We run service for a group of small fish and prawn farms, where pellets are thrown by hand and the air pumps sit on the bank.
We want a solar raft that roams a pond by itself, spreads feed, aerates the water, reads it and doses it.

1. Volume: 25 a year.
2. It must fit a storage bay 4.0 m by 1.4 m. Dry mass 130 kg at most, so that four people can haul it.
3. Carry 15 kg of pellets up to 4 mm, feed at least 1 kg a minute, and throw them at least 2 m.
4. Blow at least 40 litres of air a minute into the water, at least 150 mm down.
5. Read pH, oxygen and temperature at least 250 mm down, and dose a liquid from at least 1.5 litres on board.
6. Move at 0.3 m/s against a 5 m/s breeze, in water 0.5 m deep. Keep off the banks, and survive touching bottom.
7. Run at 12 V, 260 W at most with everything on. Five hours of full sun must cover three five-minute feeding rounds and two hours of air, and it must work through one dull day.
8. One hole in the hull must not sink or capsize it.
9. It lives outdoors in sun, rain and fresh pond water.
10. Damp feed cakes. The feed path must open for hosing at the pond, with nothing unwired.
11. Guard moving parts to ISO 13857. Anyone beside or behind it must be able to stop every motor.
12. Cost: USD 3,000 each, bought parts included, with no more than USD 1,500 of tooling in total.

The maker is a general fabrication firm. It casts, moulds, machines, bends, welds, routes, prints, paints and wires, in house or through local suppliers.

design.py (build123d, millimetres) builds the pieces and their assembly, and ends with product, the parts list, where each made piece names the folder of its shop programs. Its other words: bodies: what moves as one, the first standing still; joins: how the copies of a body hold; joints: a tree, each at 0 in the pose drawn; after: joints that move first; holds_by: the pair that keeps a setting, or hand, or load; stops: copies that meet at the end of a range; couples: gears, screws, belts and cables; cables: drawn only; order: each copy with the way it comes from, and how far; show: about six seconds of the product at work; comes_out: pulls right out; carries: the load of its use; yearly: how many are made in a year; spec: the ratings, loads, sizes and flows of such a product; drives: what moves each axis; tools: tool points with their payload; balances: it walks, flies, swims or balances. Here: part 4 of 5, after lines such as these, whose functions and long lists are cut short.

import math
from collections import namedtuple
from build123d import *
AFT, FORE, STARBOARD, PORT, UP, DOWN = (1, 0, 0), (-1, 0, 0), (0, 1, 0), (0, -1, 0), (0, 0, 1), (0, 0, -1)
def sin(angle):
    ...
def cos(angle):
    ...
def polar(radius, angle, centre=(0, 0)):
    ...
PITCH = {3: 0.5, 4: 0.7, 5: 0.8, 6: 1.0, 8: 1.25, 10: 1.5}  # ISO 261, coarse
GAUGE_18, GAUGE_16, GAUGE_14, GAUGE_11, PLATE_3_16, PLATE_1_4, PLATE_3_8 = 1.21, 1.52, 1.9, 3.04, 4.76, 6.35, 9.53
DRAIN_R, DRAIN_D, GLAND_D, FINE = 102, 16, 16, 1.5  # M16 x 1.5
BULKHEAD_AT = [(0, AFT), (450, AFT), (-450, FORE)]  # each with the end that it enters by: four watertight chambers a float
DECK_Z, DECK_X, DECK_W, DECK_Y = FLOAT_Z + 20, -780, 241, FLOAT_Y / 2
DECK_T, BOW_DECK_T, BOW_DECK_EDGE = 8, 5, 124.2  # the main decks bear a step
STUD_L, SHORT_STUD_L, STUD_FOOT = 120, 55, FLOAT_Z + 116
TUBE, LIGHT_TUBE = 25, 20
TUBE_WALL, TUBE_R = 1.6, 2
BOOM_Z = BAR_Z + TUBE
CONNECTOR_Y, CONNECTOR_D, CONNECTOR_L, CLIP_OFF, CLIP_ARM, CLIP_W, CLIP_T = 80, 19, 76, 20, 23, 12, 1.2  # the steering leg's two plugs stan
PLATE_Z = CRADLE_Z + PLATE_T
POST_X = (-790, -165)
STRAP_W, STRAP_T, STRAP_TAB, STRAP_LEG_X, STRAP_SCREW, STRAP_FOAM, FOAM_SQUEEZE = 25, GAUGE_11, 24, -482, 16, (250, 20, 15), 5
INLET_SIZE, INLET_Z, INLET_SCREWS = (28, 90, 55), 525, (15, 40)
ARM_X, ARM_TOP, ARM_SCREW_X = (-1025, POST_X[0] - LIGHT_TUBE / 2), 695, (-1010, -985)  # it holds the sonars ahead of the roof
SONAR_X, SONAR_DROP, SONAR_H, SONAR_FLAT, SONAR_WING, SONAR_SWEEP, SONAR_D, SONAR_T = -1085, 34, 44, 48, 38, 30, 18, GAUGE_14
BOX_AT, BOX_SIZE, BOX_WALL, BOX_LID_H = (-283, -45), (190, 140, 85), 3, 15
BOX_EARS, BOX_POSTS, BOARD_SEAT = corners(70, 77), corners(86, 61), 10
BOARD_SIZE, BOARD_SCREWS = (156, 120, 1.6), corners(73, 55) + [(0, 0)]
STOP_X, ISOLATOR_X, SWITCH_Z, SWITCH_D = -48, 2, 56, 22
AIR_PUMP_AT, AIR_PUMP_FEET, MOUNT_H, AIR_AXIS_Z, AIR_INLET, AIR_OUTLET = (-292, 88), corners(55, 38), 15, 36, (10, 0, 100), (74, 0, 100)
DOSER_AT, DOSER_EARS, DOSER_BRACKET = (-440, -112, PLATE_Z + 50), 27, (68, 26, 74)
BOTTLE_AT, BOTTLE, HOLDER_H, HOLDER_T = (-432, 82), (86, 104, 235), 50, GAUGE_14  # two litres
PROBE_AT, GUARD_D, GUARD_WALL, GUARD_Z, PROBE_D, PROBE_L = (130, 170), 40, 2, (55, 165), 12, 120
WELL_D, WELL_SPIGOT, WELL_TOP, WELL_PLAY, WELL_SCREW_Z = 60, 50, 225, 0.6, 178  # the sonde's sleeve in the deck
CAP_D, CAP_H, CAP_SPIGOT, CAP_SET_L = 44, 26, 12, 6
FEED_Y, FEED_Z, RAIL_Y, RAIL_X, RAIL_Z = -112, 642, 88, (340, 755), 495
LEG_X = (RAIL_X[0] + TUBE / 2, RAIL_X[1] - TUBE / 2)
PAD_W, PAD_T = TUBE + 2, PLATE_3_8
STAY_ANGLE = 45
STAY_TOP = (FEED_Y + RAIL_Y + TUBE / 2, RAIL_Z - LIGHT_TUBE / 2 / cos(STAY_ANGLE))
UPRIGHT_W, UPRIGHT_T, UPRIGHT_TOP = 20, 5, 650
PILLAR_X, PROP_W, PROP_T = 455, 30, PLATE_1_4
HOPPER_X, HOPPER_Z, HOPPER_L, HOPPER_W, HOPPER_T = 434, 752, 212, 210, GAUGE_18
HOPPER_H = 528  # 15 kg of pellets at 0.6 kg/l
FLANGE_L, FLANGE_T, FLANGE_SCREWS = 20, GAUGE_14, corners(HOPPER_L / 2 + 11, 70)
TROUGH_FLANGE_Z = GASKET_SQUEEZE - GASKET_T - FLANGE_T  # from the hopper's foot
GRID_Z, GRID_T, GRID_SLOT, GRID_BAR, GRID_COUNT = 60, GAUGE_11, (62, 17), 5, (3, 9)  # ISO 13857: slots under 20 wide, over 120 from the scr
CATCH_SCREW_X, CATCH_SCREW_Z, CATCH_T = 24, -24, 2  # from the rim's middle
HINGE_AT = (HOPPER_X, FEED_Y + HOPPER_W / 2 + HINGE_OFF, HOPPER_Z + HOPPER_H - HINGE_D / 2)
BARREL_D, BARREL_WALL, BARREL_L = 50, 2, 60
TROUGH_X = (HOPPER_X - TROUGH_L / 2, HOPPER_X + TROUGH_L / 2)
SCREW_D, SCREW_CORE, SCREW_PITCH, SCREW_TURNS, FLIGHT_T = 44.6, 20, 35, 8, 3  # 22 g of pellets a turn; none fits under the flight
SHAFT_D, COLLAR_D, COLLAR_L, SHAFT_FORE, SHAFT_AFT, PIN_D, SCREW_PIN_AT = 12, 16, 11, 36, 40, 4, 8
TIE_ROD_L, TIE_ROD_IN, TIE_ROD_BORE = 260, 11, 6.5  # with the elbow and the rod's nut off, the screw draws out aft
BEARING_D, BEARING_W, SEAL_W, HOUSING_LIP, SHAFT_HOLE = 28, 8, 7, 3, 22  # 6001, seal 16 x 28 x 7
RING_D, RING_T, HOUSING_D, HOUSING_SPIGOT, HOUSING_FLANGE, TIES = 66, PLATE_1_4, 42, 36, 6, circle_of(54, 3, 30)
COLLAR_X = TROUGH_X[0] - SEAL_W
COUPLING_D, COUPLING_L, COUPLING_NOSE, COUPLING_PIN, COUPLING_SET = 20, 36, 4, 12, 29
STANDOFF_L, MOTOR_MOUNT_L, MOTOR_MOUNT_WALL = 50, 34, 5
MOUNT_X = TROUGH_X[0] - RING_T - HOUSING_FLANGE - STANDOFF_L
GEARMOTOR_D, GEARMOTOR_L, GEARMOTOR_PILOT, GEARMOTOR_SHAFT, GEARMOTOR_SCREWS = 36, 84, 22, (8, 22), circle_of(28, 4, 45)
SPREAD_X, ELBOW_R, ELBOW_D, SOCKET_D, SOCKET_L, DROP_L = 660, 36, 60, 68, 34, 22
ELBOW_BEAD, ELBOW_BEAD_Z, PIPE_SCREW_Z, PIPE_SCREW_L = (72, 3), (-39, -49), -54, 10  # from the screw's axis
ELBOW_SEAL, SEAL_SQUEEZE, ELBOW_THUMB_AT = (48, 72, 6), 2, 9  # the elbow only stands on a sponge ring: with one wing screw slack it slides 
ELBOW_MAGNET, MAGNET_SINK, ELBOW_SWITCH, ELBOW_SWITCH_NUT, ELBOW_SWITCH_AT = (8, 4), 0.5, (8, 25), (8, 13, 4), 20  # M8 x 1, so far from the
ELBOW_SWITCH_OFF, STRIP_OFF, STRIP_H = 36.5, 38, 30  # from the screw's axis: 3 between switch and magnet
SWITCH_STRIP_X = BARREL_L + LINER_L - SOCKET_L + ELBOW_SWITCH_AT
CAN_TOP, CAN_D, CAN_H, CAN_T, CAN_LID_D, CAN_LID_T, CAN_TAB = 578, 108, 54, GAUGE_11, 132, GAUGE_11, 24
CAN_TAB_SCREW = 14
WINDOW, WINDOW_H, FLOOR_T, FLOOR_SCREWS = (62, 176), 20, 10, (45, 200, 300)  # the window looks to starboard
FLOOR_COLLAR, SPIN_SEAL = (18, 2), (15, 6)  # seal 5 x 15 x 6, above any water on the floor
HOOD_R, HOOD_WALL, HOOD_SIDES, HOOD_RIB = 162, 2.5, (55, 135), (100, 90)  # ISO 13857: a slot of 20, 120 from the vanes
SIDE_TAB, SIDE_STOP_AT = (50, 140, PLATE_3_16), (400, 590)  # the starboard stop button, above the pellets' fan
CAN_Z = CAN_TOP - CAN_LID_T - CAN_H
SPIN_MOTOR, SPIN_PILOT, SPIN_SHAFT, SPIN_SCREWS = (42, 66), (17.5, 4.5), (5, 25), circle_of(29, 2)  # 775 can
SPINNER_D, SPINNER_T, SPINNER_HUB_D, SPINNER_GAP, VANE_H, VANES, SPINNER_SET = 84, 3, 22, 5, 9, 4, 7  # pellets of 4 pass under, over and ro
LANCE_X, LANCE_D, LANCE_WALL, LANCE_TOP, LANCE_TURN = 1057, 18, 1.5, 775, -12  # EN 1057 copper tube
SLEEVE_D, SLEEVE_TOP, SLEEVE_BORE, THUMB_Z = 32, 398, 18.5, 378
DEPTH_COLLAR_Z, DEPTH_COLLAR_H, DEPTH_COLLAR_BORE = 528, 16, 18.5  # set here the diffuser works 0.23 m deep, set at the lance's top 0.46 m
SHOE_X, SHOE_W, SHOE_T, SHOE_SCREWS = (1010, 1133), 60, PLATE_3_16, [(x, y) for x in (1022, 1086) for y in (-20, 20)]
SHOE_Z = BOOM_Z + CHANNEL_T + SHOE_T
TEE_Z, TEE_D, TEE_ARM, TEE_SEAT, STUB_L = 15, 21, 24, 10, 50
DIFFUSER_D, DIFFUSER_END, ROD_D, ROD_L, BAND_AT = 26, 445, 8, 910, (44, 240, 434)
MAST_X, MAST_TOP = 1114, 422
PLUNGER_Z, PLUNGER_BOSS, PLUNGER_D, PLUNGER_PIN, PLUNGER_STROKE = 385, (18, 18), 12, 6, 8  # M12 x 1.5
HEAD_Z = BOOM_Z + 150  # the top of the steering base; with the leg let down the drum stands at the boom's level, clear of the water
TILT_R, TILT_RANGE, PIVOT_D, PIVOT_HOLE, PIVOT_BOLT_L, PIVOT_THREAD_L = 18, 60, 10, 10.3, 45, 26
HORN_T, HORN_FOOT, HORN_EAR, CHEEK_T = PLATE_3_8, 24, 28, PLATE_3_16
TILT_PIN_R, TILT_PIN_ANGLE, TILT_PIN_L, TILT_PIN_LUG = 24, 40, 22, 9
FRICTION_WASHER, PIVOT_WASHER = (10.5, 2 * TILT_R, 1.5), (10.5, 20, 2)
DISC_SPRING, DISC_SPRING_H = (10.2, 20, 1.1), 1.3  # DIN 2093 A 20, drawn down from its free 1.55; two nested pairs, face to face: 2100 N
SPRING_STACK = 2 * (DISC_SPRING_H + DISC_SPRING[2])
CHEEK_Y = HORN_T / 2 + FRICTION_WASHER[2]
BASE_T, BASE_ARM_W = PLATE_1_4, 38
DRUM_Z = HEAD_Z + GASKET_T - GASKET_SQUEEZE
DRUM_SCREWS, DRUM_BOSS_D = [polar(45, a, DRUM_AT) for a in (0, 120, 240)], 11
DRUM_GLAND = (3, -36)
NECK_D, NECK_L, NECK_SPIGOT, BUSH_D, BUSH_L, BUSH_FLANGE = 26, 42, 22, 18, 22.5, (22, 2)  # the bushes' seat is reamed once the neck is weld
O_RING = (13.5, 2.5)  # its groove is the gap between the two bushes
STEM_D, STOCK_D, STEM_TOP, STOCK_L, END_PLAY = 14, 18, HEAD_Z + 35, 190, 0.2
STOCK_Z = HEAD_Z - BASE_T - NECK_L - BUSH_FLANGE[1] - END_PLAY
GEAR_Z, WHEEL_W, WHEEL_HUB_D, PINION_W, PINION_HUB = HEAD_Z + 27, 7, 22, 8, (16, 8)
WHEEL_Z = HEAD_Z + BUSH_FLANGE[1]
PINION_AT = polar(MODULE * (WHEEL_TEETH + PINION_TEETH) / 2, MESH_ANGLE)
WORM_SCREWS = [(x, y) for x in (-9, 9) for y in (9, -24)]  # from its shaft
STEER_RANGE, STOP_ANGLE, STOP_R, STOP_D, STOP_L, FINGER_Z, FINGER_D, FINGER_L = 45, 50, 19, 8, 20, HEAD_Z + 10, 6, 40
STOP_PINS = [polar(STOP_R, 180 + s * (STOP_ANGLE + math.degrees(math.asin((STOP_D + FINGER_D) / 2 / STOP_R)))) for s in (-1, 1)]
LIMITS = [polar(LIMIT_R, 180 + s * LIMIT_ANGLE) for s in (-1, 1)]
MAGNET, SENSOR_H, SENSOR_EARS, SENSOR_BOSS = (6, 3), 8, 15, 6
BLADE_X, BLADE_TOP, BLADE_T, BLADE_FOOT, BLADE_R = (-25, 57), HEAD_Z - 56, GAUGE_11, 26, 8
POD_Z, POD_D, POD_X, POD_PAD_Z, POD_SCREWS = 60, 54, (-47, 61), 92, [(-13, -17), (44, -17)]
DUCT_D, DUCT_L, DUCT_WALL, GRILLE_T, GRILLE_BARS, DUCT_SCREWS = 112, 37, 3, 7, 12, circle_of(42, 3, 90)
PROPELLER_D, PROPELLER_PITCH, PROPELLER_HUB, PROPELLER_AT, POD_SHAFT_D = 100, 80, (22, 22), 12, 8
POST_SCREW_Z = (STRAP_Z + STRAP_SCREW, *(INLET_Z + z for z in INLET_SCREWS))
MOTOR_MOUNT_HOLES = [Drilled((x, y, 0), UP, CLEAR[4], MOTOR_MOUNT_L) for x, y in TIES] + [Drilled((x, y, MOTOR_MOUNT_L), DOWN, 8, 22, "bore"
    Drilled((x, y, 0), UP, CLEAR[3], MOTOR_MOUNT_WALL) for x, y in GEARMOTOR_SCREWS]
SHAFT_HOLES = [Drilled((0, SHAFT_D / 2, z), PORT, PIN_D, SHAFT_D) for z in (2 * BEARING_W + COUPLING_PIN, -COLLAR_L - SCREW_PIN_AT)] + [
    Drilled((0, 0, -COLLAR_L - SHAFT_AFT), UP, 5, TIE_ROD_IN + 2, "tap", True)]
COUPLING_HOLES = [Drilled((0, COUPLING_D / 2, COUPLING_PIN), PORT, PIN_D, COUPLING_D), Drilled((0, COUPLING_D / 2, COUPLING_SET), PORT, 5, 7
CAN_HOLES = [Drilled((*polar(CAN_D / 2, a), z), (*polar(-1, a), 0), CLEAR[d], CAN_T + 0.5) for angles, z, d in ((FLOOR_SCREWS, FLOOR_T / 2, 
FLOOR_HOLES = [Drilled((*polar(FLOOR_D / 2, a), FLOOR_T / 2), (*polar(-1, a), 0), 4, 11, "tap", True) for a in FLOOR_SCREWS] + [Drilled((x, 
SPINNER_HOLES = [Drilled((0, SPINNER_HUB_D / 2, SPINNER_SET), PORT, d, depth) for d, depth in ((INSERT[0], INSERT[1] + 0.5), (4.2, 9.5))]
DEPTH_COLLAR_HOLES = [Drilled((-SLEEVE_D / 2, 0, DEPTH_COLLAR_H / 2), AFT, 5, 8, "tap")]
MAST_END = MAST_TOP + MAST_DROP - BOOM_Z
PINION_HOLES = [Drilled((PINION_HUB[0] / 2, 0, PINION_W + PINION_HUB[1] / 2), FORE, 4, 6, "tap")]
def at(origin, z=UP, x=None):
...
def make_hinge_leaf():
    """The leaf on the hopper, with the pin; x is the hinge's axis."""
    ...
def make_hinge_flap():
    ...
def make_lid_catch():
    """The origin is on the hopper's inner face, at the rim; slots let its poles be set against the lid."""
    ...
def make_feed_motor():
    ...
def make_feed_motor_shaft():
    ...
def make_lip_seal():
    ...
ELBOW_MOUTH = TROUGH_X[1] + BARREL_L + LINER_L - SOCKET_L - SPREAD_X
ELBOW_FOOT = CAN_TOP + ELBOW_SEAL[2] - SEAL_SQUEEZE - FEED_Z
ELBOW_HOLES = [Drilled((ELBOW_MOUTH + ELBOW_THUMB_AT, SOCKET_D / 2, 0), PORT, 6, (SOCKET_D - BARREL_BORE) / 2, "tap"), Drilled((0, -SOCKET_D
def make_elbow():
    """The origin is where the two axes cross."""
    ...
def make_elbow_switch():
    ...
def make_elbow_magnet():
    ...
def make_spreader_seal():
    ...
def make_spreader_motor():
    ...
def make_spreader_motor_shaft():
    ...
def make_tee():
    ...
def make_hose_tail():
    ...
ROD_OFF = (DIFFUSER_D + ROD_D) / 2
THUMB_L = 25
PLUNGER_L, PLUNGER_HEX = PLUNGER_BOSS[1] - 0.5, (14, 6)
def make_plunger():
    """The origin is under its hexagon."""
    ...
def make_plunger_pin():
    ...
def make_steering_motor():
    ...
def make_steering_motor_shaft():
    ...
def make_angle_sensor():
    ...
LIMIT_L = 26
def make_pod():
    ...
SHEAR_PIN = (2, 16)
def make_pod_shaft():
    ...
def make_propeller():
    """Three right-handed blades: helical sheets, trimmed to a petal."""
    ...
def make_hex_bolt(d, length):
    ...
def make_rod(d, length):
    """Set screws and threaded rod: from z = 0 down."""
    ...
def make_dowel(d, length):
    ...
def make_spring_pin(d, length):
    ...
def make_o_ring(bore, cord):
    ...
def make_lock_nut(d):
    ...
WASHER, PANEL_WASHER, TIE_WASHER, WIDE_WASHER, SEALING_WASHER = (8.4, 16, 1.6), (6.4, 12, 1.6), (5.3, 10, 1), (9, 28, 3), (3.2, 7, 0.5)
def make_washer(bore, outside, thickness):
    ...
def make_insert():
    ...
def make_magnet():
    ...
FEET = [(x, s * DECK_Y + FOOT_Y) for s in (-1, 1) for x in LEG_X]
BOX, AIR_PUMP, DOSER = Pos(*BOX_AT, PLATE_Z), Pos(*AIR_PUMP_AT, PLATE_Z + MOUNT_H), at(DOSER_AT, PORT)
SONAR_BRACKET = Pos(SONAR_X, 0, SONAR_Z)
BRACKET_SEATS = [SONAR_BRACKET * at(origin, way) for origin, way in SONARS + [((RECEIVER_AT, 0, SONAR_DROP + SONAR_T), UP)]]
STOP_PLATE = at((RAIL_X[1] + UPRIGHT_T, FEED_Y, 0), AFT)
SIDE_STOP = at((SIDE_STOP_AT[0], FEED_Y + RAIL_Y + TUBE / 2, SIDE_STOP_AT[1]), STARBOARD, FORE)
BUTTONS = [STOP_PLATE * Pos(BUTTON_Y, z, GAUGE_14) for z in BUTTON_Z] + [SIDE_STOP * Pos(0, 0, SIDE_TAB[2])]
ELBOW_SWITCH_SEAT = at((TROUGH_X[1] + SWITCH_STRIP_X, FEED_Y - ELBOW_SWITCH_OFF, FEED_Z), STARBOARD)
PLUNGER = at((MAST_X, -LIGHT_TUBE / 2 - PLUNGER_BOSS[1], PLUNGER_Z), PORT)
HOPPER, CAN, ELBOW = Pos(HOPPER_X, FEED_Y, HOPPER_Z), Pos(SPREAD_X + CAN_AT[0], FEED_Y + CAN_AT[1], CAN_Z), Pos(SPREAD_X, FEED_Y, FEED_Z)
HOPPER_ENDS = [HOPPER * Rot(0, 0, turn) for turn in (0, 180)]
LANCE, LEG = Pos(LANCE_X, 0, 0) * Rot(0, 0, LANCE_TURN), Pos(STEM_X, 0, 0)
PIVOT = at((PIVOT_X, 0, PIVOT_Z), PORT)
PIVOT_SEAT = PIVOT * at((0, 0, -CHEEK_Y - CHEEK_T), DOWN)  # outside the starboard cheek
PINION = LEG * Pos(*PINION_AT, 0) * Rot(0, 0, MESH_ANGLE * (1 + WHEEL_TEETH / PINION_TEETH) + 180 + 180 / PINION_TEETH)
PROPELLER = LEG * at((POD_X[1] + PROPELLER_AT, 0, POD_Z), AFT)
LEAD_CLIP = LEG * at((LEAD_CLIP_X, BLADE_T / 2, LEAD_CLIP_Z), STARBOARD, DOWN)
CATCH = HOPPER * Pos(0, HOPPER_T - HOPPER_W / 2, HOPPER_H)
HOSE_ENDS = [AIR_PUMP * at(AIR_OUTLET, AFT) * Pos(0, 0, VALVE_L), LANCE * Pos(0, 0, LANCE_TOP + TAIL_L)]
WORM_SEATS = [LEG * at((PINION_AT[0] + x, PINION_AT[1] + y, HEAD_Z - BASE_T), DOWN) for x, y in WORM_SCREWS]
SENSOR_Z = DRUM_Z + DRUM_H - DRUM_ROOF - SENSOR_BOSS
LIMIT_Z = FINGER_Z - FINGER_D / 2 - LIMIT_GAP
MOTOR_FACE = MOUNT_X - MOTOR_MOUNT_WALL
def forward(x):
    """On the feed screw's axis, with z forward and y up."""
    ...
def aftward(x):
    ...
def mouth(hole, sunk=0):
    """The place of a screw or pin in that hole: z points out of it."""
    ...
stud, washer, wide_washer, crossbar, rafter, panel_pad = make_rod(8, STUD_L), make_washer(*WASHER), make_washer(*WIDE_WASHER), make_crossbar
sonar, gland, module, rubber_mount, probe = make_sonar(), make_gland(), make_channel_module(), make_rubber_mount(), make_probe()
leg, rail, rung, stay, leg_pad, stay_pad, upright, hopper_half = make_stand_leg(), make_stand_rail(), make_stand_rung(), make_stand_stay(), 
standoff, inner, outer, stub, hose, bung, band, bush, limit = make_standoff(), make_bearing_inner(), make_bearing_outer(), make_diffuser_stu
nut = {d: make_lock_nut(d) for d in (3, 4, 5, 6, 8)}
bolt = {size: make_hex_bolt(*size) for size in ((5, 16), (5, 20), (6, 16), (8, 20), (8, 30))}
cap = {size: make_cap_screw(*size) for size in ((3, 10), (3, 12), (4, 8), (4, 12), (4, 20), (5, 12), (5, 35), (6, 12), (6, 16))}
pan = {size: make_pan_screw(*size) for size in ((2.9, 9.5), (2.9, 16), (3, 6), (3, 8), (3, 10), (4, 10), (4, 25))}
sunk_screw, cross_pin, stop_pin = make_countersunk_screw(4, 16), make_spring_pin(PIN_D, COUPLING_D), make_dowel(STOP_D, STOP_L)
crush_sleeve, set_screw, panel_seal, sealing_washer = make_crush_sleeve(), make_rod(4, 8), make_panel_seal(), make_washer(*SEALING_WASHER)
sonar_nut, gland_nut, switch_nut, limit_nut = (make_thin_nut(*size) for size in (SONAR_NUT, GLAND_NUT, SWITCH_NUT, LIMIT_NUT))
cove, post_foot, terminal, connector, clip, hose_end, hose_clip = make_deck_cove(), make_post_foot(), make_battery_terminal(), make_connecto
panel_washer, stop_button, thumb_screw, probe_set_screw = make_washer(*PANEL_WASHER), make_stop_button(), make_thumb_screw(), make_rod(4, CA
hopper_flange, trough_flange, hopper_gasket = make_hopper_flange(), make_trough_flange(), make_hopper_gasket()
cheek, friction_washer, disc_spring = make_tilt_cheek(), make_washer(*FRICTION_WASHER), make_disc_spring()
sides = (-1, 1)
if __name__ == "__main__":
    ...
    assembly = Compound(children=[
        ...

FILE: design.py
        Pos(POST_X[0] + LIGHT_TUBE / 2, 0, INLET_Z) * make_charge_inlet(),  # Charge inlet-1
        Pos(0, 0, ARM_TOP - LIGHT_TUBE / 2) * make_sonar_arm(),  # Sonar arm-1
        SONAR_BRACKET * make_sonar_bracket(),  # Sonar bracket-1
        *[seat * sonar for seat in BRACKET_SEATS[:3]],  # Sonar
        BRACKET_SEATS[3] * make_position_receiver(),  # Position receiver-1
        *[seat * Pos(0, 0, -SONAR_T - SONAR_NUT[2]) * sonar_nut for seat in BRACKET_SEATS],  # Sonar nut
        *[at((x, 0, ARM_TOP - TUBE_WALL), DOWN) * cap[5, 12] for x in ARM_SCREW_X],  # Bracket screw
        *[Pos(x, 0, ARM_TOP + SONAR_T) * nut[5] for x in ARM_SCREW_X],  # Bracket nut
        *[at((POST_X[0] + LIGHT_TUBE / 2 - TUBE_WALL, 0, z), FORE) * cap[5, 12] for z in POST_SCREW_Z],  # Post screw
        at((POST_X[0] + LIGHT_TUBE / 2 + STRAP_T, 0, POST_SCREW_Z[0]), AFT) * nut[5],  # Post nut-1

        BOX * make_control_box(),  # Control box-1
        *[BOX * Pos(x, y, EAR_T) * cap[4, 8] for x, y in BOX_EARS],  # Box screw
        BOX * Pos(0, 0, BOARD_SEAT) * make_controller_board(),  # Controller board-1
        *[BOX * Pos(x, y, BOARD_SEAT + BOARD_SIZE[2]) * pan[3, 6] for x, y in BOARD_SCREWS],  # Board screw
        *[BOX * at(origin, way) * gland for origin, way in GLANDS],  # Box gland
        *[BOX * at(origin, way, UP) * Pos(0, 0, -BOX_WALL - GLAND_NUT[2]) * gland_nut for origin, way in GLANDS],  # Gland nut
        BOX * at(*SWITCHES[0]) * stop_button,  # Stop button-1
        BOX * at(*SWITCHES[1]) * make_isolator(),  # Isolator-1
        *[place * Pos(0, 0, -wall - SWITCH_NUT[2]) * switch_nut for places, wall in (([BOX * at(*s) for s in SWITCHES], BOX_WALL), (BUTTONS[:2], GAUGE_14), (BUTTONS[2:], SIDE_TAB[2])) for place in places],  # Switch nut
        BOX * Pos(0, 0, BOX_SIZE[2]) * make_control_box_lid(),  # Control box lid-1
        *[BOX * Pos(x, y, BOX_SIZE[2] + BOX_LID_H) * pan[4, 25] for x, y in BOX_POSTS],  # Box lid screw
        *[AIR_PUMP * Pos(x, y, -MOUNT_H) * rubber_mount for x, y in AIR_PUMP_FEET],  # Rubber mount
        AIR_PUMP * make_air_pump(),  # Air pump-1
        AIR_PUMP * at((AIR_FAN_X, 0, AIR_AXIS_Z), AFT) * make_air_pump_rotor(),  # Air pump rotor-1
        *[AIR_PUMP * Pos(x, y, 3) * cap[4, 8] for x, y in AIR_PUMP_FEET],  # Air pump screw
        AIR_PUMP * at(AIR_OUTLET, AFT) * make_air_valve(),  # Non-return valve-1
        AIR_PUMP * at(AIR_INLET, FORE) * make_air_filter(),  # Air inlet filter-1
        DOSER * make_dosing_pump(),  # Dosing pump-1
        DOSER * make_dosing_rotor(),  # Dosing pump rotor-1
        *[DOSER * Pos(s * DOSER_EARS, 0, 3) * pan[3, 10] for s in sides],  # Doser screw
        *[DOSER * at((s * DOSER_EARS, 0, -GAUGE_14), DOWN) * nut[3] for s in sides],  # Doser nut
        Pos(*BOTTLE_AT, PLATE_Z + HOLDER_T) * make_bottle(),  # Additive bottle-1

        *[Pos(x, y, DECK_Z) * leg_pad for x, y in FEET[:2]],  # Leg pad
        *[Pos(x, y, DECK_Z) * stay_pad for x, y in FEET[2:]],  # Stay pad
        *[at((x, y, DECK_Z - DECK_T), DOWN) * wide_washer for x, y in FEET],  # Foot washer
        *[at((x, y, DECK_Z - DECK_T - WIDE_WASHER[2]), DOWN) * bolt[8, 20] for x, y in FEET],  # Foot bolt
        *[at((x, y, DECK_Z + PAD_T), FORE, UP) * leg for x, y in FEET[:2]],  # Stand leg
        *[Pos(0, FEED_Y + s * RAIL_Y, RAIL_Z - TUBE / 2) * rail for s in sides],  # Stand rail
        *[at((x, FEED_Y, RAIL_Z - TUBE / 2), UP, STARBOARD) * rung for x in (LEG_X[0], PILLAR_X, LEG_X[1])],  # Stand rung
        *[at((x, *STAY_TOP), (0, sin(STAY_ANGLE), cos(STAY_ANGLE)), (0, cos(STAY_ANGLE), -sin(STAY_ANGLE))) * stay for x in LEG_X],  # Stand stay
        *[at((RAIL_X[1] + UPRIGHT_T / 2, FEED_Y + s * RAIL_Y, RAIL_Z - TUBE), FORE, UP) * upright for s in sides],  # Upright
        STOP_PLATE * make_stop_plate(),  # Stop plate-1
        BUTTONS[0] * stop_button,  # Stop button-2
        BUTTONS[1] * make_reset_button(),  # Reset button-1
        SIDE_STOP * make_stop_tab(),  # Stop tab-1
        BUTTONS[2] * stop_button,  # Stop button-3
        forward(RAIL_X[0]) * make_trough_prop(),  # Trough prop-1
        at((PILLAR_X, FEED_Y, RAIL_Z), FORE, UP) * make_trough_pillar(),  # Trough pillar-1
        Pos(HOPPER_X, FEED_Y, FEED_Z) * make_trough(),  # Trough-1
        at((TROUGH_X[0], FEED_Y, FEED_Z), UP, FORE) * make_trough_front(),  # Trough front-1
        Pos(TROUGH_X[1], FEED_Y, FEED_Z) * make_trough_back(),  # Trough back-1
        Pos(TROUGH_X[1], FEED_Y, FEED_Z) * make_barrel(),  # Barrel-1
        at((TROUGH_X[1], FEED_Y - STRIP_OFF, FEED_Z), PORT) * make_switch_strip(),  # Switch strip-1
        ELBOW_SWITCH_SEAT * make_elbow_switch(),  # Elbow switch-1
        at((TROUGH_X[1] + SWITCH_STRIP_X, FEED_Y - STRIP_OFF - PLATE_3_16, FEED_Z), PORT) * make_thin_nut(*ELBOW_SWITCH_NUT),  # Elbow switch nut-1
        forward(TROUGH_X[0]) * make_housing_ring(),  # Housing ring-1
        *[end * Pos(0, 0, TROUGH_FLANGE_Z) * trough_flange for end in HOPPER_ENDS],  # Trough flange
        *[end * Pos(0, 0, TROUGH_FLANGE_Z + FLANGE_T) * hopper_gasket for end in HOPPER_ENDS],  # Hopper gasket
        *[end * hopper_flange for end in HOPPER_ENDS],  # Hopper flange
        *[end * hopper_half for end in HOPPER_ENDS],  # Hopper half
        HOPPER * Pos(0, 0, GRID_Z) * make_hopper_grid(),  # Hopper grid-1
        CATCH * make_lid_catch(),  # Lid catch-1
        *[CATCH * at((s * CATCH_SCREW_X, -HOPPER_T, CATCH_SCREW_Z), PORT) * pan[3, 8] for s in sides],  # Catch screw
        *[CATCH * at((s * CATCH_SCREW_X, CATCH_T, CATCH_SCREW_Z), STARBOARD) * nut[3] for s in sides],  # Catch nut
        *[HOPPER * at((x, y, TROUGH_FLANGE_Z), DOWN) * bolt[5, 16] for x, y in FLANGE_SCREWS],  # Hopper bolt
        *[HOPPER * Pos(x, y, FLANGE_T) * nut[5] for x, y in FLANGE_SCREWS],  # Hopper nut
        Pos(HINGE_AT) * make_hinge_leaf(),  # Hinge leaf-1
        Pos(HINGE_AT) * make_hinge_flap(),  # Hinge flap-1
        HOPPER * Pos(0, 0, HOPPER_H) * make_hopper_lid(),  # Hopper lid-1

        forward(TROUGH_X[0]) * make_bearing_housing(),  # Bearing housing-1
        forward(TROUGH_X[0]) * make_lip_seal(),  # Lip seal-1
        *[forward(COLLAR_X - k * BEARING_W) * outer for k in range(2)],  # Bearing outer ring
        *[forward(COLLAR_X - k * BEARING_W) * inner for k in range(2)],  # Bearing inner ring
        forward(COLLAR_X) * make_screw_shaft(),  # Screw shaft-1
        forward(COLLAR_X - 2 * BEARING_W) * make_coupling(),  # Coupling-1
        forward(COLLAR_X - 2 * BEARING_W) * mouth(COUPLING_HOLES[0], COUPLING_D) * cross_pin,  # Cross pin-1
        forward(COLLAR_X - 2 * BEARING_W) * mouth(COUPLING_HOLES[1], 1) * make_rod(5, 6),  # Coupling set screw-1
        aftward(COLLAR_X + COLLAR_L) * make_feed_screw(),  # Feed screw-1
        forward(COLLAR_X) * mouth(SHAFT_HOLES[1], (SHAFT_D + SCREW_CORE) / 2) * cross_pin,  # Cross pin-2
        aftward(COLLAR_X + COLLAR_L + SHAFT_AFT - TIE_ROD_IN + TIE_ROD_L) * make_rod(5, TIE_ROD_L),  # Tie rod-1
        aftward(COLLAR_X + COLLAR_L + SCREW_TURNS * SCREW_PITCH) * make_washer(*TIE_WASHER),  # Tie washer-1
        aftward(COLLAR_X + COLLAR_L + SCREW_TURNS * SCREW_PITCH + TIE_WASHER[2]) * nut[5],  # Tie nut-1
        aftward(TROUGH_X[1] + BARREL_L) * make_outlet_liner(),  # Outlet liner-1
        *[forward(MOUNT_X + STANDOFF_L) * Pos(x, y, 0) * standoff for x, y in TIES],  # Standoff
        forward(MOUNT_X + STANDOFF_L) * make_coupling_sleeve(),  # Coupling sleeve-1
        forward(MOUNT_X) * make_motor_mount(),  # Motor mount-1
        *[forward(MOUNT_X) * mouth(hole, hole.depth) * cap[4, 20] for hole in MOTOR_MOUNT_HOLES[3:6]],  # Mount screw
        forward(MOTOR_FACE) * make_feed_motor(),  # Feed motor-1
        forward(MOTOR_FACE) * make_feed_motor_shaft(),  # Feed motor shaft-1
        *[forward(MOUNT_X) * mouth(hole) * cap[3, 10] for hole in MOTOR_MOUNT_HOLES[6:]],  # Feed motor screw

        ELBOW * make_elbow(),  # Elbow-1
        ELBOW * at((ELBOW_MOUTH + ELBOW_SWITCH_AT, ELBOW_MAGNET[1] + MAGNET_SINK - SOCKET_D / 2, 0), PORT) * make_elbow_magnet(),  # Elbow magnet-1
        ELBOW * at((0, 0, ELBOW_FOOT), FORE, UP) * make_down_pipe(),  # Down pipe-1
        ELBOW * at((0, -BARREL_D / 2 - PIPE_SCREW_L, PIPE_SCREW_Z), PORT) * pan[4, PIPE_SCREW_L],  # Pipe screw-1
        ELBOW * at((ELBOW_MOUTH + ELBOW_THUMB_AT, BARREL_D / 2 + THUMB_L, 0), STARBOARD) * thumb_screw,  # Elbow screw-1
        Pos(SPREAD_X, FEED_Y, CAN_TOP) * make_washer(*ELBOW_SEAL),  # Elbow seal-1
        Pos(SPREAD_X, FEED_Y, CAN_Z + CAN_H) * make_spreader_lid(),  # Spreader lid-1
        *[at((RAIL_X[1] - CAN_LID_T, FEED_Y + s * RAIL_Y, CAN_TOP + CAN_TAB_SCREW), FORE) * bolt[5, 20] for s in sides],  # Spreader bolt
        *[STOP_PLATE * Pos(s * RAIL_Y, CAN_TOP + CAN_TAB_SCREW, GAUGE_14) * nut[5] for s in sides],  # Spreader nut
        CAN * make_spreader_can(),  # Spreader can-1
        CAN * make_feed_funnel(),  # Feed funnel-1
        CAN * make_spreader_hood(),  # Spreader hood-1
        *[CAN * mouth(hole, -HOOD_WALL) * pan[2.9, 16] for hole in CAN_HOLES[3:]],  # Hood screw
        CAN * make_spreader_floor(),  # Spreader floor-1
        CAN * Pos(0, 0, FLOOR_T + FLOOR_COLLAR[1] - SPIN_SEAL[1]) * make_spreader_seal(),  # Spreader seal-1
        *[CAN * mouth(hole) * pan[4, 10] for hole in CAN_HOLES[:3]],  # Can screw
        CAN * make_spreader_motor(),  # Spreader motor-1
        CAN * make_spreader_motor_shaft(),  # Spreader motor shaft-1
        *[CAN * mouth(hole) * sunk_screw for hole in FLOOR_HOLES[3:]],  # Spreader motor screw
        CAN * Pos(0, 0, FLOOR_T + SPINNER_GAP) * make_spinner(),  # Spinner-1
        CAN * Pos(0, 0, FLOOR_T + SPINNER_GAP) * mouth(SPINNER_HOLES[0], 0.5) * make_insert(),  # Spinner insert-1
        CAN * Pos(0, 0, FLOOR_T + SPINNER_GAP) * mouth(SPINNER_HOLES[0], 1) * set_screw,  # Spinner set screw-1

        Pos(0, 0, SHOE_Z - SHOE_T) * make_sleeve_shoe(),  # Sleeve shoe-1
        Pos(LANCE_X, 0, SHOE_Z) * make_lance_sleeve(),  # Lance sleeve-1
        at((MAST_X, 0, SHOE_Z), FORE, UP) * make_mast_sleeve(),  # Mast sleeve-1

        PLUNGER * Pos(0, 0, -PLUNGER_BOSS[1]) * make_plunger_boss(),  # Plunger boss-1
        PLUNGER * make_plunger(),  # Plunger-1
        PLUNGER * make_plunger_pin(),  # Plunger pin-1
        *[Pos(x, y, SHOE_Z) * bolt[6, 16] for x, y in SHOE_SCREWS],  # Shoe bolt
        *[at((x, y, BOOM_Z), DOWN) * nut[6] for x, y in SHOE_SCREWS],  # Shoe nut
        at((LANCE_X - LANCE_D / 2 - THUMB_L, 0, THUMB_Z), FORE) * thumb_screw,  # Thumb screw-1
        at((PROBE_AT[0], PROBE_AT[1] + CAP_D / 2 + THUMB_L, WELL_SCREW_Z), STARBOARD) * thumb_screw,  # Thumb screw-2
        Pos(*PROBE_AT, WELL_TOP) * make_sleeve_lid(),  # Sleeve lid-1
        LANCE * at((0, 0, TEE_Z + TEE_SEAT), FORE, UP) * make_lance(),  # Lance-1
        LANCE * Pos(0, 0, LANCE_TOP) * make_hose_tail(),  # Hose tail-1
        *[place * hose_end for place in HOSE_ENDS],  # Hose end
        *[place * hose_clip for place in HOSE_ENDS],  # Hose clip
        LANCE * Pos(0, 0, DEPTH_COLLAR_Z) * make_depth_collar(),  # Depth collar-1
        LANCE * Pos(0, 0, DEPTH_COLLAR_Z) * mouth(DEPTH_COLLAR_HOLES[0], 1) * make_rod(5, 6),  # Collar set screw-1
        LANCE * Pos(0, 0, TEE_Z) * make_tee(),  # Tee-1
        *[LANCE * at((0, s * TEE_SEAT, TEE_Z), UP, (0, s, 0)) * stub for s in sides],  # Diffuser stub
        *[LANCE * at((0, 0, TEE_Z), UP, (0, s, 0)) * hose for s in sides],  # Diffuser hose
        *[LANCE * at((0, s * DIFFUSER_END, TEE_Z), (0, s, 0)) * bung for s in sides],  # Diffuser bung
        LANCE * at((ROD_OFF, 0, TEE_Z), UP, STARBOARD) * make_diffuser_rod(),  # Diffuser rod-1
        *[LANCE * at((0, s * y, TEE_Z), STARBOARD) * band for s in sides for y in BAND_AT],  # Band

        at((MAST_X, 0, BOOM_Z), FORE, UP) * make_mast(),  # Mast-1
        Pos(MAST_X, 0, BOOM_Z + MAST_END) * make_mast_collar(),  # Mast collar-1
        Pos(MAST_X, 0, BOOM_Z + MAST_END + BASE_T) * bolt[8, 20],  # Mast bolt-1
        PIVOT * Pos(0, 0, -HORN_T / 2) * make_tilt_horn(),  # Tilt horn-1
        *[PIVOT * Pos(0, 0, z) * friction_washer for z in (HORN_T / 2, -CHEEK_Y)],  # Friction washer
        *[PIVOT * Pos(0, 0, z) * cheek for z in (CHEEK_Y, -CHEEK_Y - CHEEK_T)],  # Tilt cheek
        PIVOT * Pos(*polar(TILT_PIN_R, TILT_PIN_ANGLE), -TILT_PIN_L / 2) * make_dowel(STOP_D, TILT_PIN_L),  # Tilt pin-1
        PIVOT * Pos(0, 0, CHEEK_Y + CHEEK_T) * make_hex_bolt(PIVOT_D, PIVOT_BOLT_L),  # Pivot bolt-1
        *[PIVOT_SEAT * place * disc_spring for place in (Pos(0, 0, 0), Pos(0, 0, DISC_SPRING[2]), at((0, 0, SPRING_STACK - DISC_SPRING[2]), DOWN), at((0, 0, SPRING_STACK), DOWN))],  # Disc spring
        PIVOT_SEAT * Pos(0, 0, SPRING_STACK) * make_washer(*PIVOT_WASHER),  # Pivot washer-1
        PIVOT_SEAT * Pos(0, 0, SPRING_STACK + PIVOT_WASHER[2]) * make_lock_nut(PIVOT_D),  # Pivot nut-1
        LEG * Pos(0, 0, HEAD_Z - BASE_T) * make_steering_base(),  # Steering base-1
        LEG * Pos(0, 0, HEAD_Z - BASE_T) * make_neck(),  # Neck-1
        LEG * Pos(0, 0, HEAD_Z) * bush,  # Stem bush-1
        LEG * at((0, 0, HEAD_Z - BASE_T - NECK_L), DOWN) * bush,  # Stem bush-2
        LEG * Pos(0, 0, HEAD_Z - (BASE_T + NECK_L) / 2) * make_o_ring(*O_RING),  # Stem O-ring-1
        *[LEG * Pos(x, y, HEAD_Z - BASE_T) * stop_pin for x, y in STOP_PINS],  # Stop pin
        *[LEG * Pos(x, y, LIMIT_Z) * limit for x, y in LIMITS],  # Limit switch
        *[LEG * at((x, y, HEAD_Z - BASE_T), DOWN) * limit_nut for x, y in LIMITS],  # Limit nut
        LEG * at((*DRUM_GLAND, HEAD_Z - BASE_T), DOWN) * gland,  # Drum gland-1
        LEG * Pos(*PINION_AT, HEAD_Z) * make_steering_motor(),  # Steering motor-1
        PINION * Pos(0, 0, HEAD_Z) * Rot(0, 0, -90) * make_steering_motor_shaft(),  # Steering motor shaft-1
        *[place * sealing_washer for place in WORM_SEATS],  # Sealing washer
        *[place * Pos(0, 0, SEALING_WASHER[2]) * cap[3, 12] for place in WORM_SEATS],  # Steering motor screw
        PINION * Pos(0, 0, GEAR_Z) * make_steering_pinion(),  # Steering pinion-1
        PINION * Pos(0, 0, GEAR_Z) * mouth(PINION_HOLES[0], 0.5) * make_rod(4, 5),  # Pinion set screw-1
        LEG * Pos(0, 0, STOCK_Z) * make_stem(),  # Stem-1
        LEG * Pos(0, 0, WHEEL_Z) * make_steering_wheel(),  # Steering wheel-1
        LEG * at((WHEEL_HUB_D / 2, 0, FINGER_Z), FORE) * make_spring_pin(FINGER_D, FINGER_L),  # Stop finger-1
        LEG * Pos(0, 0, STEM_TOP - MAGNET[1]) * make_magnet(),  # Magnet-1
        LEG * Pos(0, 0, HEAD_Z) * make_drum_gasket(),  # Drum gasket-1
        LEG * Pos(0, 0, DRUM_Z) * make_drum(),  # Drum-1
        *[LEG * at((x, y, HEAD_Z - BASE_T), DOWN) * pan[2.9, 16] for x, y in DRUM_SCREWS],  # Drum screw
        LEG * Pos(0, 0, SENSOR_Z) * make_angle_sensor(),  # Angle sensor-1
        *[LEG * at((0, s * SENSOR_EARS, SENSOR_Z - 3), DOWN) * pan[2.9, 9.5] for s in sides],  # Sensor screw
        LEG * Pos(0, 0, POD_PAD_Z) * make_blade(),  # Blade-1
        LEG * make_pod(),  # Pod-1
        *[LEG * Pos(x, y, POD_PAD_Z + BLADE_T) * cap[5, 12] for x, y in POD_SCREWS],  # Pod screw
        LEAD_CLIP * make_lead_clip(),  # Lead clip-1
        LEAD_CLIP * Pos(0, 0, 2 * CLIP_T) * cap[4, 12],  # Lead clip screw-1
        LEAD_CLIP * at((0, 0, -BLADE_T), DOWN) * nut[4],  # Lead clip nut-1
        LEG * at((POD_X[1], 0, POD_Z), AFT) * make_propeller_guard(),  # Propeller guard-1
        *[LEG * at((POD_X[1] + GRILLE_T, y, POD_Z + z), AFT) * cap[3, 12] for y, z in DUCT_SCREWS],  # Guard screw
        PROPELLER * make_pod_shaft(),  # Pod shaft-1
        PROPELLER * at((0, -SHEAR_PIN[1] / 2, SHEAR_PIN[0] / 2), STARBOARD) * make_dowel(*SHEAR_PIN),  # Shear pin-1
        PROPELLER * make_propeller(),  # Propeller-1
        PROPELLER * Pos(0, 0, PROPELLER_HUB[1]) * nut[8],  # Propeller nut-1
    ])


# ---------------------------------------------------------------- the product
def n(name, *numbers):
    """Copies by their numbers."""
    return [f"{name}-{k}" for k in numbers]


def every(name, count):
    return n(name, *range(1, count + 1))


def one(*names):
    return [f"{name}-1" for name in names]


def made(material, finish, *names, **more):
    return {name: {"folder": name.lower().replace(" ", "_"), "material": material, "finish": finish, **more} for name in names}


def standard(size, *names):
    return {name: {"bought": size, "material": "stainless steel 304", "finish": "stainless steel"} for name in names}


def unit(what, finish, material, grams, *threads, **more):
    return {"bought": what, "finish": finish, "material": material, "grams": grams, **({"threads": list(threads)} if threads else {}), **more}


def thread(d, start, way, length, male=False, pitch=None):
    return {"male": male, "d": d, "pitch": pitch or PITCH[d], "from": list(start), "to": list(Vector(start) + Vector(way) * length)}


def joined(how, first, *others):
    return [[first, other, how] for other in others]


def put(copies, way=None, travel=100, **more):
    return {"put": [copies] if isinstance(copies, str) else copies, **({"from": list(way), "travel": travel} if way else {}), **more}


def group(name, *steps):
    return {"group": name, "steps": list(steps)}


def hinge(name, on, origin, axis, **more):
    return {"name": name, "type": "hinge", "on": on, "moves": name, "at": list(origin), "axis": list(axis), **more}


HULL_BLUE, BAR_BLUE, GREEN, BROWN, HOPPER_BLUE = "#a3cfd8 paint", "#b4cbce paint", "#1c8a50 paint", "#4a2c20 paint", "#0f9cc0 paint"
STEEL, SHEET, STAINLESS, ALUMINIUM, LIGHT_SHEET = "mild steel S235", "steel DC01", "stainless steel 304", "aluminium 6061-T6", "aluminium 5052-H32"
SOLAR = "solar module 35 W 17 V, 36 round cells, with blocking diode"
FEED_MOTOR = "planetary geared motor 36 mm, 12 V 30 W, 51:1, 60 rpm 2.5 N m, IP65, with Hall encoder"
STEERING_MOTOR = "worm geared motor 370, 12 V 7 W, 10 rpm 2.5 N m, self-locking"
SPREADER_MOTOR = "DC motor 775, 12 V 24 W, 2500 rpm 0.06 N m, sealed IP65, ball bearings, potted leads, with thermal cut-out"
POD = "submersible pod motor 12 V 150 W, 2200 rpm 0.5 N m, double shaft seals"
AIR = "diaphragm air pump with DC motor 12 V 40 W, 50 l/min, 2800 rpm 0.1 N m"
DOSING = "peristaltic pump with geared motor 12 V 5 W, 100 rpm 0.1 N m, 80 ml/min"
BATTERY_NAME = "sealed lead-acid battery 12 V 35 Ah, valve-regulated, size B20"
BOX_NAME = "polycarbonate enclosure IP66 190 x 140 x 100 with gasketed lid, drilled to order"
HINGE_NAME = "weld-on steel hinge 150 mm"
PLUNGER_NAME = "spring-loaded index plunger M12x1.5, pin 6, stroke 8"

PIECES = {
    **made("PVC", HULL_BLUE, "Centre float", "Side float", "Nose collar", "Nose", "Stern closure", "Port brace", "Starboard brace", "Tow eye"),
    **made("PVC", "#b9d2d0 paint", "Port deck", "Starboard deck", "Bow deck", "Coaming", "Sill", "Cradle", "Channel block", "Deck cove"),
    **made("PVC", "grey plastic", "Bulkhead", "Probe sleeve", "Sleeve lid", "Diffuser bung"),
    **made("PVC", "#2c2c30 plastic", "Probe guard", "Probe cap"),
    **made("PVC", "#c9a878 paint", "Nose plug"),
    **made("PVC", HULL_BLUE, "Side nose plug", folder="nose_plug"),
    **made("ASA", "#a3cfd8 plastic", "Saddle"),
    **made("ASA", "black plastic", "Drum"),
    **made("PA12", "white plastic", "Feed screw", "Spinner", "Feed funnel"),
    **made("PA12", "black plastic", "Propeller guard", "Spreader hood", "Coupling sleeve"),
    **made("acetal (POM)", "white plastic", "Outlet liner", "Stem bush"),
    **made("rubber EPDM", "black rubber", "Drum gasket", "Hopper gasket"),
    **made(STEEL, BAR_BLUE, "Crossbar", "Boom packer"),
    **made(STEEL, BROWN, "Post foot", "Front post", "Rear post", "Rafter", "Ridge", "Panel pad", "Sonar arm", "Battery strap"),
    **made(LIGHT_SHEET, BROWN, "Equipment plate", "Battery tray", "Tray gate", "Doser bracket", "Bottle holder", "Sonar bracket"),
    **made(LIGHT_SHEET, "#14502f paint", "Stop plate"),
    **made(STEEL, GREEN, "Stand leg", "Stand rail", "Stand rung", "Stand stay", "Leg pad", "Stay pad", "Upright", "Trough prop", "Trough pillar", "Housing ring", "Down pipe", "Stop tab"),
    **made(STAINLESS, GREEN, "Sleeve shoe", "Lance sleeve", "Mast sleeve", "Plunger boss", "Depth collar", "Switch strip"),
    **made(SHEET, GREEN, "Trough", "Trough front", "Trough back", "Trough flange", "Spreader lid", "Spreader can"),
    **made(SHEET, HOPPER_BLUE, "Hopper half", "Hopper flange", "Hopper lid"),
    **made(STEEL, HOPPER_BLUE, "Hopper grid"),
    **made(ALUMINIUM, GREEN, "Bearing housing", "Motor mount", "Spreader floor"),
    **made("aluminium 6063-T6", "#e6e2d4 paint", "Cable channel", "Boom"),
    **made(STAINLESS, "stainless steel", "Backing plate", "Crush sleeve", "Barrel", "Screw shaft", "Coupling", "Mast", "Mast collar", "Tilt horn", "Tilt cheek", "Neck", "Stem", "Steering base", "Diffuser rod"),
    **made(STAINLESS, "#5a3c22 paint", "Blade"),
    **made("copper", "copper", "Lance", "Diffuser stub"),
    **made("brass C360", "brass", "Steering wheel", "Steering pinion"),
    **made("FR4", "green plastic", "Controller board"),
    "Drain plug": unit("drain plug M16x1.5 with sealing washer", "black plastic", "PA6", 5, thread(DRAIN_D, (0, 0, 0), DOWN, 10, True, FINE)),
    "Panel frame": unit(SOLAR, "#e4dccb paint", "aluminium 6063-T6", 1050, *(thread(6, nut, UP, 12) for nut in PANEL_NUTS)),
    "Panel laminate": unit(SOLAR, "white plastic", "glass", 3650),
    "Panel seal": unit(SOLAR, "white rubber", "silicone", 90),
    "Panel cells": unit(SOLAR, "#4d586c plastic", "glass", 220),
    "Panel junction box": unit(SOLAR, "black plastic", "PC", 70),
    "Front battery": unit(BATTERY_NAME, "#c0231e plastic", "ABS", 10000),
    "Rear battery": unit(BATTERY_NAME, "#2a1c20 plastic", "ABS", 10000),
    "Plus terminal": unit("battery terminal clamp with insulating boot", "#b82018 plastic", "brass CW617N", 35),
    "Minus terminal": unit("battery terminal clamp with insulating boot", "black plastic", "brass CW617N", 35),
    "Strap foam": unit("self-adhesive EPDM foam strip 20 x 15", "black foam", "foam", 11),
    "Charge controller": unit("potted solar charge controller 12 V 10 A", "#ddd0b0 plastic", "ABS", 110),
    "Main fuse": unit("sealed two-way fuse holder with a 40 A and a 10 A fuse", "#d8c8bc plastic", "PA6", 40),
    "Sonar": unit("waterproof ultrasonic range sensor 5 V 20 mA, 4 m, RS-485, M18x1", "#d9d9d4 plastic", "ABS", 15, thread(SONAR_D, (0, 0, 0), DOWN, SONAR_L, True, 1)),
    "Position receiver": unit("GNSS receiver with tilt-compensated compass 5 V 50 mA, RS-485, IP67, stud M18x1", "#2c2c30 plastic", "ASA", 60, thread(SONAR_D, (0, 0, 0), DOWN, RECEIVER_STUD, True, 1)),
    "Charge inlet": unit("inlet box for a shore charger 12 V 5 A, IP67, with cap and blocking diode", "white plastic", "PC", 95, *(thread(5, (0, 0, z), AFT, 13) for z in INLET_SCREWS)),
    "Sonar nut": unit("sensor nut M18x1", "#d9d9d4 plastic", "PA6", 1, thread(SONAR_D, (0, 0, 0), UP, SONAR_NUT[2], pitch=1)),
    "Gland nut": unit("gland lock nut M16x1.5", "chrome", "brass CW617N", 3, thread(GLAND_D, (0, 0, 0), UP, GLAND_NUT[2], pitch=FINE)),
    "Switch nut": unit("panel nut M22x1", "chrome", "brass CW617N", 8, thread(SWITCH_D, (0, 0, 0), UP, SWITCH_NUT[2], pitch=1)),
    "Steering connector": unit("keyed in-line connector pair IP68, 8 poles, 5 A", "black plastic", "PA6", 30),
    "Pod connector": unit("keyed in-line connector pair IP68, 2 poles, 25 A", "black plastic", "PA6", 35),
    "Connector clip": unit("lined P-clip DIN 3016, 19 x 12", "stainless steel", STAINLESS, 9),
    "Lead clip": unit("lined P-clip DIN 3016, 7 x 9", "stainless steel", STAINLESS, 3),
    "Control box": unit(BOX_NAME, "#33282c plastic", "PC", 330, *(thread(4, (x, y, BOX_SIZE[2]), DOWN, 12) for x, y in BOX_POSTS), *(thread(3, (x, y, BOARD_SEAT), DOWN, 6) for x, y in BOARD_SCREWS)),
    "Control box lid": unit(BOX_NAME, "#33282c plastic", "PC", 130),
    "Stop button": unit("latching stop switch 22 mm IP67 front and back, 12 V 3 A, normally closed", "#d8341c plastic", "PC", 45, thread(SWITCH_D, (0, 0, 0), DOWN, 12, True, 1)),
    "Reset button": unit("push switch 22 mm IP67 front and back, 12 V 3 A, normally open", "#27507c plastic", "PC", 30, thread(SWITCH_D, (0, 0, 0), DOWN, 12, True, 1)),
    "Isolator": unit("battery isolator switch 22 mm IP67, 12 V 50 A", "#d8341c plastic", "PA6", 55, thread(SWITCH_D, (0, 0, 0), DOWN, 12, True, 1)),
    "Probe transmitter": unit("potted three-channel isolated probe transmitter 5 V 60 mA, RS-485", "white plastic", "ABS", 130),
    "Speed control": unit("potted reversing speed control for DC motors, 12 V 40 A", "#27507c plastic", "aluminium 6063-T6", 170),
    "pH probe": unit("pH probe 12 x 120, pH 0 to 14, 0.1, with 1 m lead", "#2456a0 plastic", "PC", 45),
    "Oxygen probe": unit("galvanic dissolved-oxygen probe 12 x 120, with 1 m lead", "black plastic", "PC", 50),
    "Temperature probe": unit("Pt1000 temperature probe 12 x 120, with 1 m lead", "stainless steel", STAINLESS, 70),
    "Rubber mount": unit("rubber bobbin 15 x 15, M4 male and female", "black rubber", "rubber NR", 7, thread(4, (0, 0, 0), DOWN, 6, True), thread(4, (0, 0, MOUNT_H), DOWN, 6.5)),
    "Air pump": unit(AIR, "#2c2c30 paint", "aluminium A380", 1250, thread(10, AIR_OUTLET, FORE, 9, pitch=1), thread(10, AIR_INLET, AFT, 9, pitch=1)),
    "Air inlet filter": unit("air inlet filter M10x1", "black plastic", "PA6", 15, thread(10, (0, 0, 0), DOWN, 8, True, 1)),
    "Air pump rotor": unit(AIR, "black plastic", "steel C45", 45),
    "Non-return valve": unit("non-return valve M10x1 with 10 mm hose tail", "brass", "brass CW617N", 45, thread(10, (0, 0, 0), DOWN, 8, True, 1)),
    "Dosing pump": unit(DOSING, "#2f7a55 plastic", "PC", 100),
    "Dosing pump rotor": unit(DOSING, "white plastic", "acetal (POM)", 15),
    "Additive bottle": unit("bottle 2 l with vented cap and dip tube", "#e8e6dc plastic", "HDPE", 110),
    "Hinge leaf": unit(HINGE_NAME, HOPPER_BLUE, STEEL, 75),
    "Hinge flap": unit(HINGE_NAME, HOPPER_BLUE, STEEL, 35),
    "Lid catch": unit("magnetic catch, 30 N", "white plastic", "ABS", 25),
    "Cross pin": unit("coiled spring pin ISO 8750 4x20", "stainless steel", "stainless spring steel 301", 1),
    "Stop finger": unit("coiled spring pin ISO 8750 6x40", "stainless steel", "stainless spring steel 301", 6),
    "Shear pin": unit("shear pin 2 x 16", "brass", "brass C360", 0.4),
    "Lip seal": unit("rotary shaft lip seal 16 x 28 x 7", "black rubber", "rubber NBR", 4),
    "Spreader seal": unit("rotary shaft lip seal 5 x 15 x 6", "black rubber", "rubber NBR", 1.5),
    "Standoff": unit("hexagon spacer M4 x 50, male and female", "stainless steel", STAINLESS, 16, thread(4, (0, 0, 0), DOWN, 11, True), thread(4, (0, 0, STANDOFF_L), DOWN, 12)),
    "Feed motor": unit(FEED_MOTOR, "zinc steel", SHEET, 390, *(thread(3, (x, y, 0), UP, 7) for x, y in GEARMOTOR_SCREWS)),
    "Feed motor shaft": unit(FEED_MOTOR, "steel", "stainless steel 420", 13),
    "Elbow": unit("pipe elbow 50 mm, 90 degrees, two sockets, drilled and tapped to order", "#12a064 plastic", "PVC", 190, *(thread(hole.d, hole.at, hole.along, (SOCKET_D - BARREL_D) / 2) for hole in ELBOW_HOLES)),
    "Elbow seal": unit("self-adhesive EPDM sponge ring 72 x 48 x 6", "black foam", "foam", 2),
    "Elbow switch": unit("sealed magnetic switch M8x1, 12 V 1 A, closed within 5 mm of its magnet, open from 10 mm, IP67", "stainless steel", STAINLESS, 8, thread(ELBOW_SWITCH[0], (0, 0, 0), DOWN, ELBOW_SWITCH[1], True, 1)),
    "Elbow switch nut": unit("sensor nut M8x1", "stainless steel", STAINLESS, 3, thread(ELBOW_SWITCH[0], (0, 0, 0), UP, ELBOW_SWITCH_NUT[2], pitch=1)),
    "Elbow magnet": unit("neodymium disc magnet 8 x 4", "chrome", "neodymium", 1.5),
    "Spreader motor": unit(SPREADER_MOTOR, "zinc steel", SHEET, 330, *(thread(4, (x, y, 0), DOWN, 8) for x, y in SPIN_SCREWS)),
    "Spreader motor shaft": unit(SPREADER_MOTOR, "steel", "stainless steel 420", 7),
    **dict.fromkeys(("Thumb screw", "Elbow screw"), unit("wing screw DIN 316 M6x25", "stainless steel", STAINLESS, 12, thread(6, (0, 0, 0), DOWN, THUMB_L, True))),
    "Plunger": unit(PLUNGER_NAME, "stainless steel", STAINLESS, 17, thread(PLUNGER_D, (0, 0, 0), DOWN, PLUNGER_L, True, FINE)),
    "Plunger pin": unit(PLUNGER_NAME, "#1c8a50 plastic", STAINLESS, 16),
    "Tee": unit("copper solder tee 18 mm, EN 1254", "copper", "copper", 40),
    "Hose tail": unit("solder hose tail 10 mm for 18 mm tube", "brass", "brass CW617N", 28),
    "Hose end": unit("air hose 10 x 13", "#a9b0ad rubber", "TPE", 1),
    "Hose clip": unit("single-ear hose clip 13", "stainless steel", STAINLESS, 1.5, flexible=True),
    "Diffuser hose": unit("porous aeration hose 26 x 18, 420 long", "#94694a rubber", "rubber EPDM", 95),
    "Band": unit("stainless hose band 8 x 0.7", "stainless steel", STAINLESS, 4, flexible=True),
    "Steering motor": unit(STEERING_MOTOR, "zinc steel", "zinc", 160, *(thread(3, (x, y, 0), UP, 7) for x, y in WORM_SCREWS)),
    "Steering motor shaft": unit(STEERING_MOTOR, "steel", "stainless steel 420", 7),
    "Angle sensor": unit("sealed contactless Hall potentiometer 3.3 V 10 mA", "black plastic", "PBT-GF30", 8),
    "Limit switch": unit("inductive proximity switch M5x0.5, senses at 1.5 mm, NPN open collector, 12 V 10 mA, IP67", "stainless steel", STAINLESS, 3, thread(5, (0, 0, 0), DOWN, LIMIT_L, True, 0.5)),
    "Pod": unit(POD, "black paint", "aluminium A380", 780, *(thread(5, (x, y, POD_PAD_Z), DOWN, 12) for x, y in POD_SCREWS), *(thread(3, (POD_X[1], y, POD_Z + z), FORE, 8) for y, z in DUCT_SCREWS)),
    "Pod shaft": unit(POD, "stainless steel", "stainless steel 316", 28, thread(8, (0, 0, PROPELLER_HUB[1] - 2), UP, 13, True)),
    "Propeller": unit("propeller 100 x 80, three blades", "black plastic", "PA6-GF30", 18),
    "Pivot bolt": unit("hexagon bolt ISO 4014 M10x45", "stainless steel", STAINLESS, 39, thread(PIVOT_D, (0, 0, PIVOT_THREAD_L - PIVOT_BOLT_L), DOWN, PIVOT_THREAD_L, True)),
    "Friction washer": unit("friction washer 36 x 10.5 x 1.5", "#5a3c22 plastic", "phenolic laminate", 2),
    "Disc spring": unit("disc spring DIN 2093 A 20, 20 x 10.2 x 1.1, free 1.55", "stainless steel", "stainless spring steel 301", 2),
    "Foot washer": unit("wide washer ISO 7094 M8", "stainless steel", STAINLESS, 13),
    "Bearing outer ring": {"bought": "BEARING 6001"},
    "Bearing inner ring": {"bought": "BEARING 6001"},
    "Spinner insert": {"bought": "INSERT M4x6"},
    "Magnet": unit("neodymium disc magnet 6 x 3, diametrically magnetised", "chrome", "neodymium", 0.6),
    "Box gland": {"bought": "GLAND M16", "finish": "black plastic"},
    "Drum gland": {"bought": "GLAND M16", "finish": "black plastic"},  # its seal has a hole for each of the three leads
    "Stem O-ring": {"bought": "ORING 13.5x2.5", "material": "rubber NBR"},
    "Sealing washer": {"bought": "NYLON M3"},
    **standard(f"ROD M8x{STUD_L}", "Stud"), **standard(f"ROD M8x{SHORT_STUD_L}", "Boom stud"), **standard(f"ROD M5x{TIE_ROD_L}", "Tie rod"),
    **standard("ISO7089 M8", "Stud washer"), **standard("ISO7089 M6", "Panel washer"), **standard("ISO7089 M5", "Tie washer"),
    **standard("ISO7040 M8", "Stud nut", "Propeller nut"), **standard("ISO7040 M6", "Shoe nut"), **standard("ISO7040 M5", "Post nut", "Hopper nut", "Clip nut", "Bracket nut", "Spreader nut", "Tie nut"),
    **standard("ISO10511 M4", "Lead clip nut"), **standard("ISO10511 M3", "Doser nut", "Catch nut"), **standard("ISO4035 M5x0.5", "Limit nut"),
    **standard("ISO4017 M8x30", "Cradle bolt"), **standard("ISO4017 M8x20", "Foot bolt", "Mast bolt"), **standard("ISO4017 M6x16", "Shoe bolt"),
    **standard("ISO4017 M5x16", "Hopper bolt"), **standard("ISO4017 M5x20", "Spreader bolt"),
    **standard("ISO4762 M6x16", "Channel screw"), **standard("ISO4762 M6x12", "Panel screw", "Pad screw"), **standard("ISO4762 M5x12", "Pod screw", "Post screw", "Bracket screw"), **standard("ISO4762 M5x35", "Clip screw"),
    **standard("ISO4762 M4x20", "Mount screw"), **standard("ISO4762 M4x12", "Lead clip screw"), **standard("ISO4762 M4x8", "Strap screw", "Gate screw", "Box screw", "Air pump screw"), **standard("ISO4762 M3x10", "Feed motor screw"),
    **standard("ISO4762 M3x12", "Steering motor screw", "Guard screw"), **standard("ISO7045 M3x10", "Doser screw"), **standard("ISO7045 M3x8", "Catch screw"),
    **standard("ISO7045 M4x25", "Box lid screw"), **standard("ISO7045 M4x10", "Can screw", "Pipe screw"), **standard("ISO7045 M3x6", "Module screw", "Board screw"), **standard("ISO10642 M4x16", "Spreader motor screw"),
    **standard("TAPPING 2.9x16", "Drum screw", "Hood screw"), **standard("TAPPING 2.9x9.5", "Sensor screw"),
    **standard("ISO4026 M5x6", "Collar set screw", "Coupling set screw"), **standard("ISO4026 M4x8", "Spinner set screw"), **standard(f"ISO4026 M4x{CAP_SET_L}", "Probe set screw"), **standard("ISO4026 M4x5", "Pinion set screw"),
    **standard(f"ISO2338 {STOP_D}x{STOP_L}", "Stop pin"), **standard(f"ISO2338 {STOP_D}x{TILT_PIN_L}", "Tilt pin"), **standard("ISO7089 M10", "Pivot washer"), **standard("ISO7040 M10", "Pivot nut"),
}

PIPES, DECKS, BRACES = ["Side float-1", "Side float-2", "Centre float-1"], one("Port deck", "Starboard deck"), one("Port brace", "Starboard brace")
STUD_COPIES, PIPE_STUDS = every("Stud", 6) + one("Boom stud"), [(1, 2), (5, 6), (3, 4, 7)]
PROBE_COPIES, NOSE_PLUGS = one("pH probe", "Oxygen probe", "Temperature probe"), every("Side nose plug", 2) + one("Nose plug")
BULKHEADS = [n("Bulkhead", *range(k * len(BULKHEAD_AT) + 1, (k + 1) * len(BULKHEAD_AT) + 1)) for k in range(len(PIPES))]
BATTERIES, CONNECTORS = one("Front battery", "Rear battery"), one("Steering connector", "Pod connector")

# The hull is cemented and hot-gas welded in a jig, its bulkheads and backing plates set in gap-filling PU; steel is MIG welded, thin sheet, aluminium and stainless TIG.
# Cut edges are deburred before painting. Screws in tapped metal take thread locker, those in the steering base thread sealant.
JOINS = [
    *(j for k, pipe in enumerate(PIPES, 1) for j in joined("glue", pipe, f"Nose collar-{k}", *BULKHEADS[k - 1], *n("Backing plate", *PIPE_STUDS[k - 1])) + joined("weld", pipe, f"Stern closure-{k}")),
    *(j for k, plug in enumerate(NOSE_PLUGS, 1) for j in joined("weld", f"Nose collar-{k}", f"Nose-{k}") + joined("glue", f"Nose-{k}", plug)),
    *([f"Backing plate-{k}", copy, "weld"] for k, copy in enumerate(STUD_COPIES, 1)),
    *(j for k in (1, 2) for j in joined("weld", DECKS[k - 1], PIPES[k - 1], PIPES[2], f"Coaming-{k}", f"Sill-{k}") + joined("weld", f"Bow deck-{k}", PIPES[k - 1], PIPES[2], BRACES[k - 1]) + joined("weld", BRACES[k - 1], f"Nose collar-{k}", "Nose collar-3")),
    *(j for k in (1, 2) for j in joined("glue", DECKS[k - 1], *n("Deck cove", 2 * k - 1, 2 * k))),
    *joined("weld", PIPES[2], *every("Cradle", 3), *every("Channel block", 2)), ["Nose collar-3", "Tow eye-1", "weld"],
    ["Starboard deck-1", "Probe sleeve-1", "glue"], ["Probe guard-1", "Probe cap-1", "glue"],
    *joined("weld", "Equipment plate-1", *one("Battery tray", "Doser bracket", "Bottle holder")),
    *joined("weld", "Front post-1", "Post foot-1", "Sonar arm-1", *n("Rafter", 1, 2)), *joined("weld", "Rear post-1", "Post foot-2", *n("Rafter", 3, 4)), *joined("weld", "Ridge-1", *every("Rafter", 4)),
    *([f"Rafter-{k}", f"Panel pad-{k}", "weld"] for k in range(1, 5)),
    *(j for k in (1, 2) for j in joined("glue", f"Panel laminate-{k}", f"Panel cells-{k}", f"Panel junction box-{k}")),
    *joined("glue", "Front battery-1", "Charge controller-1", "Main fuse-1"),  # hook-and-loop pads, which part when the battery is changed
    *(j for k in (1, 2) for j in joined("clamp", BATTERIES[k - 1], f"Plus terminal-{k}", f"Minus terminal-{k}") + joined("clamp", CONNECTORS[k - 1], f"Connector clip-{k}")),
    ["Battery strap-1", "Strap foam-1", "glue"], ["Sleeve lid-1", "Probe sleeve-1", "rests"],
    ["Additive bottle-1", "Bottle holder-1", "rests"],
    *([battery, "Battery tray-1", "rests"] for battery in BATTERIES),
    *(j for k in (1, 2) for j in joined("weld", f"Stand leg-{k}", f"Leg pad-{k}", "Stand rail-1") + joined("weld", f"Stand stay-{k}", f"Stay pad-{k}", "Stand rail-2") + joined("weld", f"Stand rail-{k}", *every("Stand rung", 3), f"Upright-{k}")),
    ["Stand rail-2", "Stop tab-1", "weld"],
    *joined("weld", "Trough prop-1", "Stand rung-1", "Trough-1"), *joined("weld", "Trough pillar-1", "Stand rung-2", "Trough-1"),
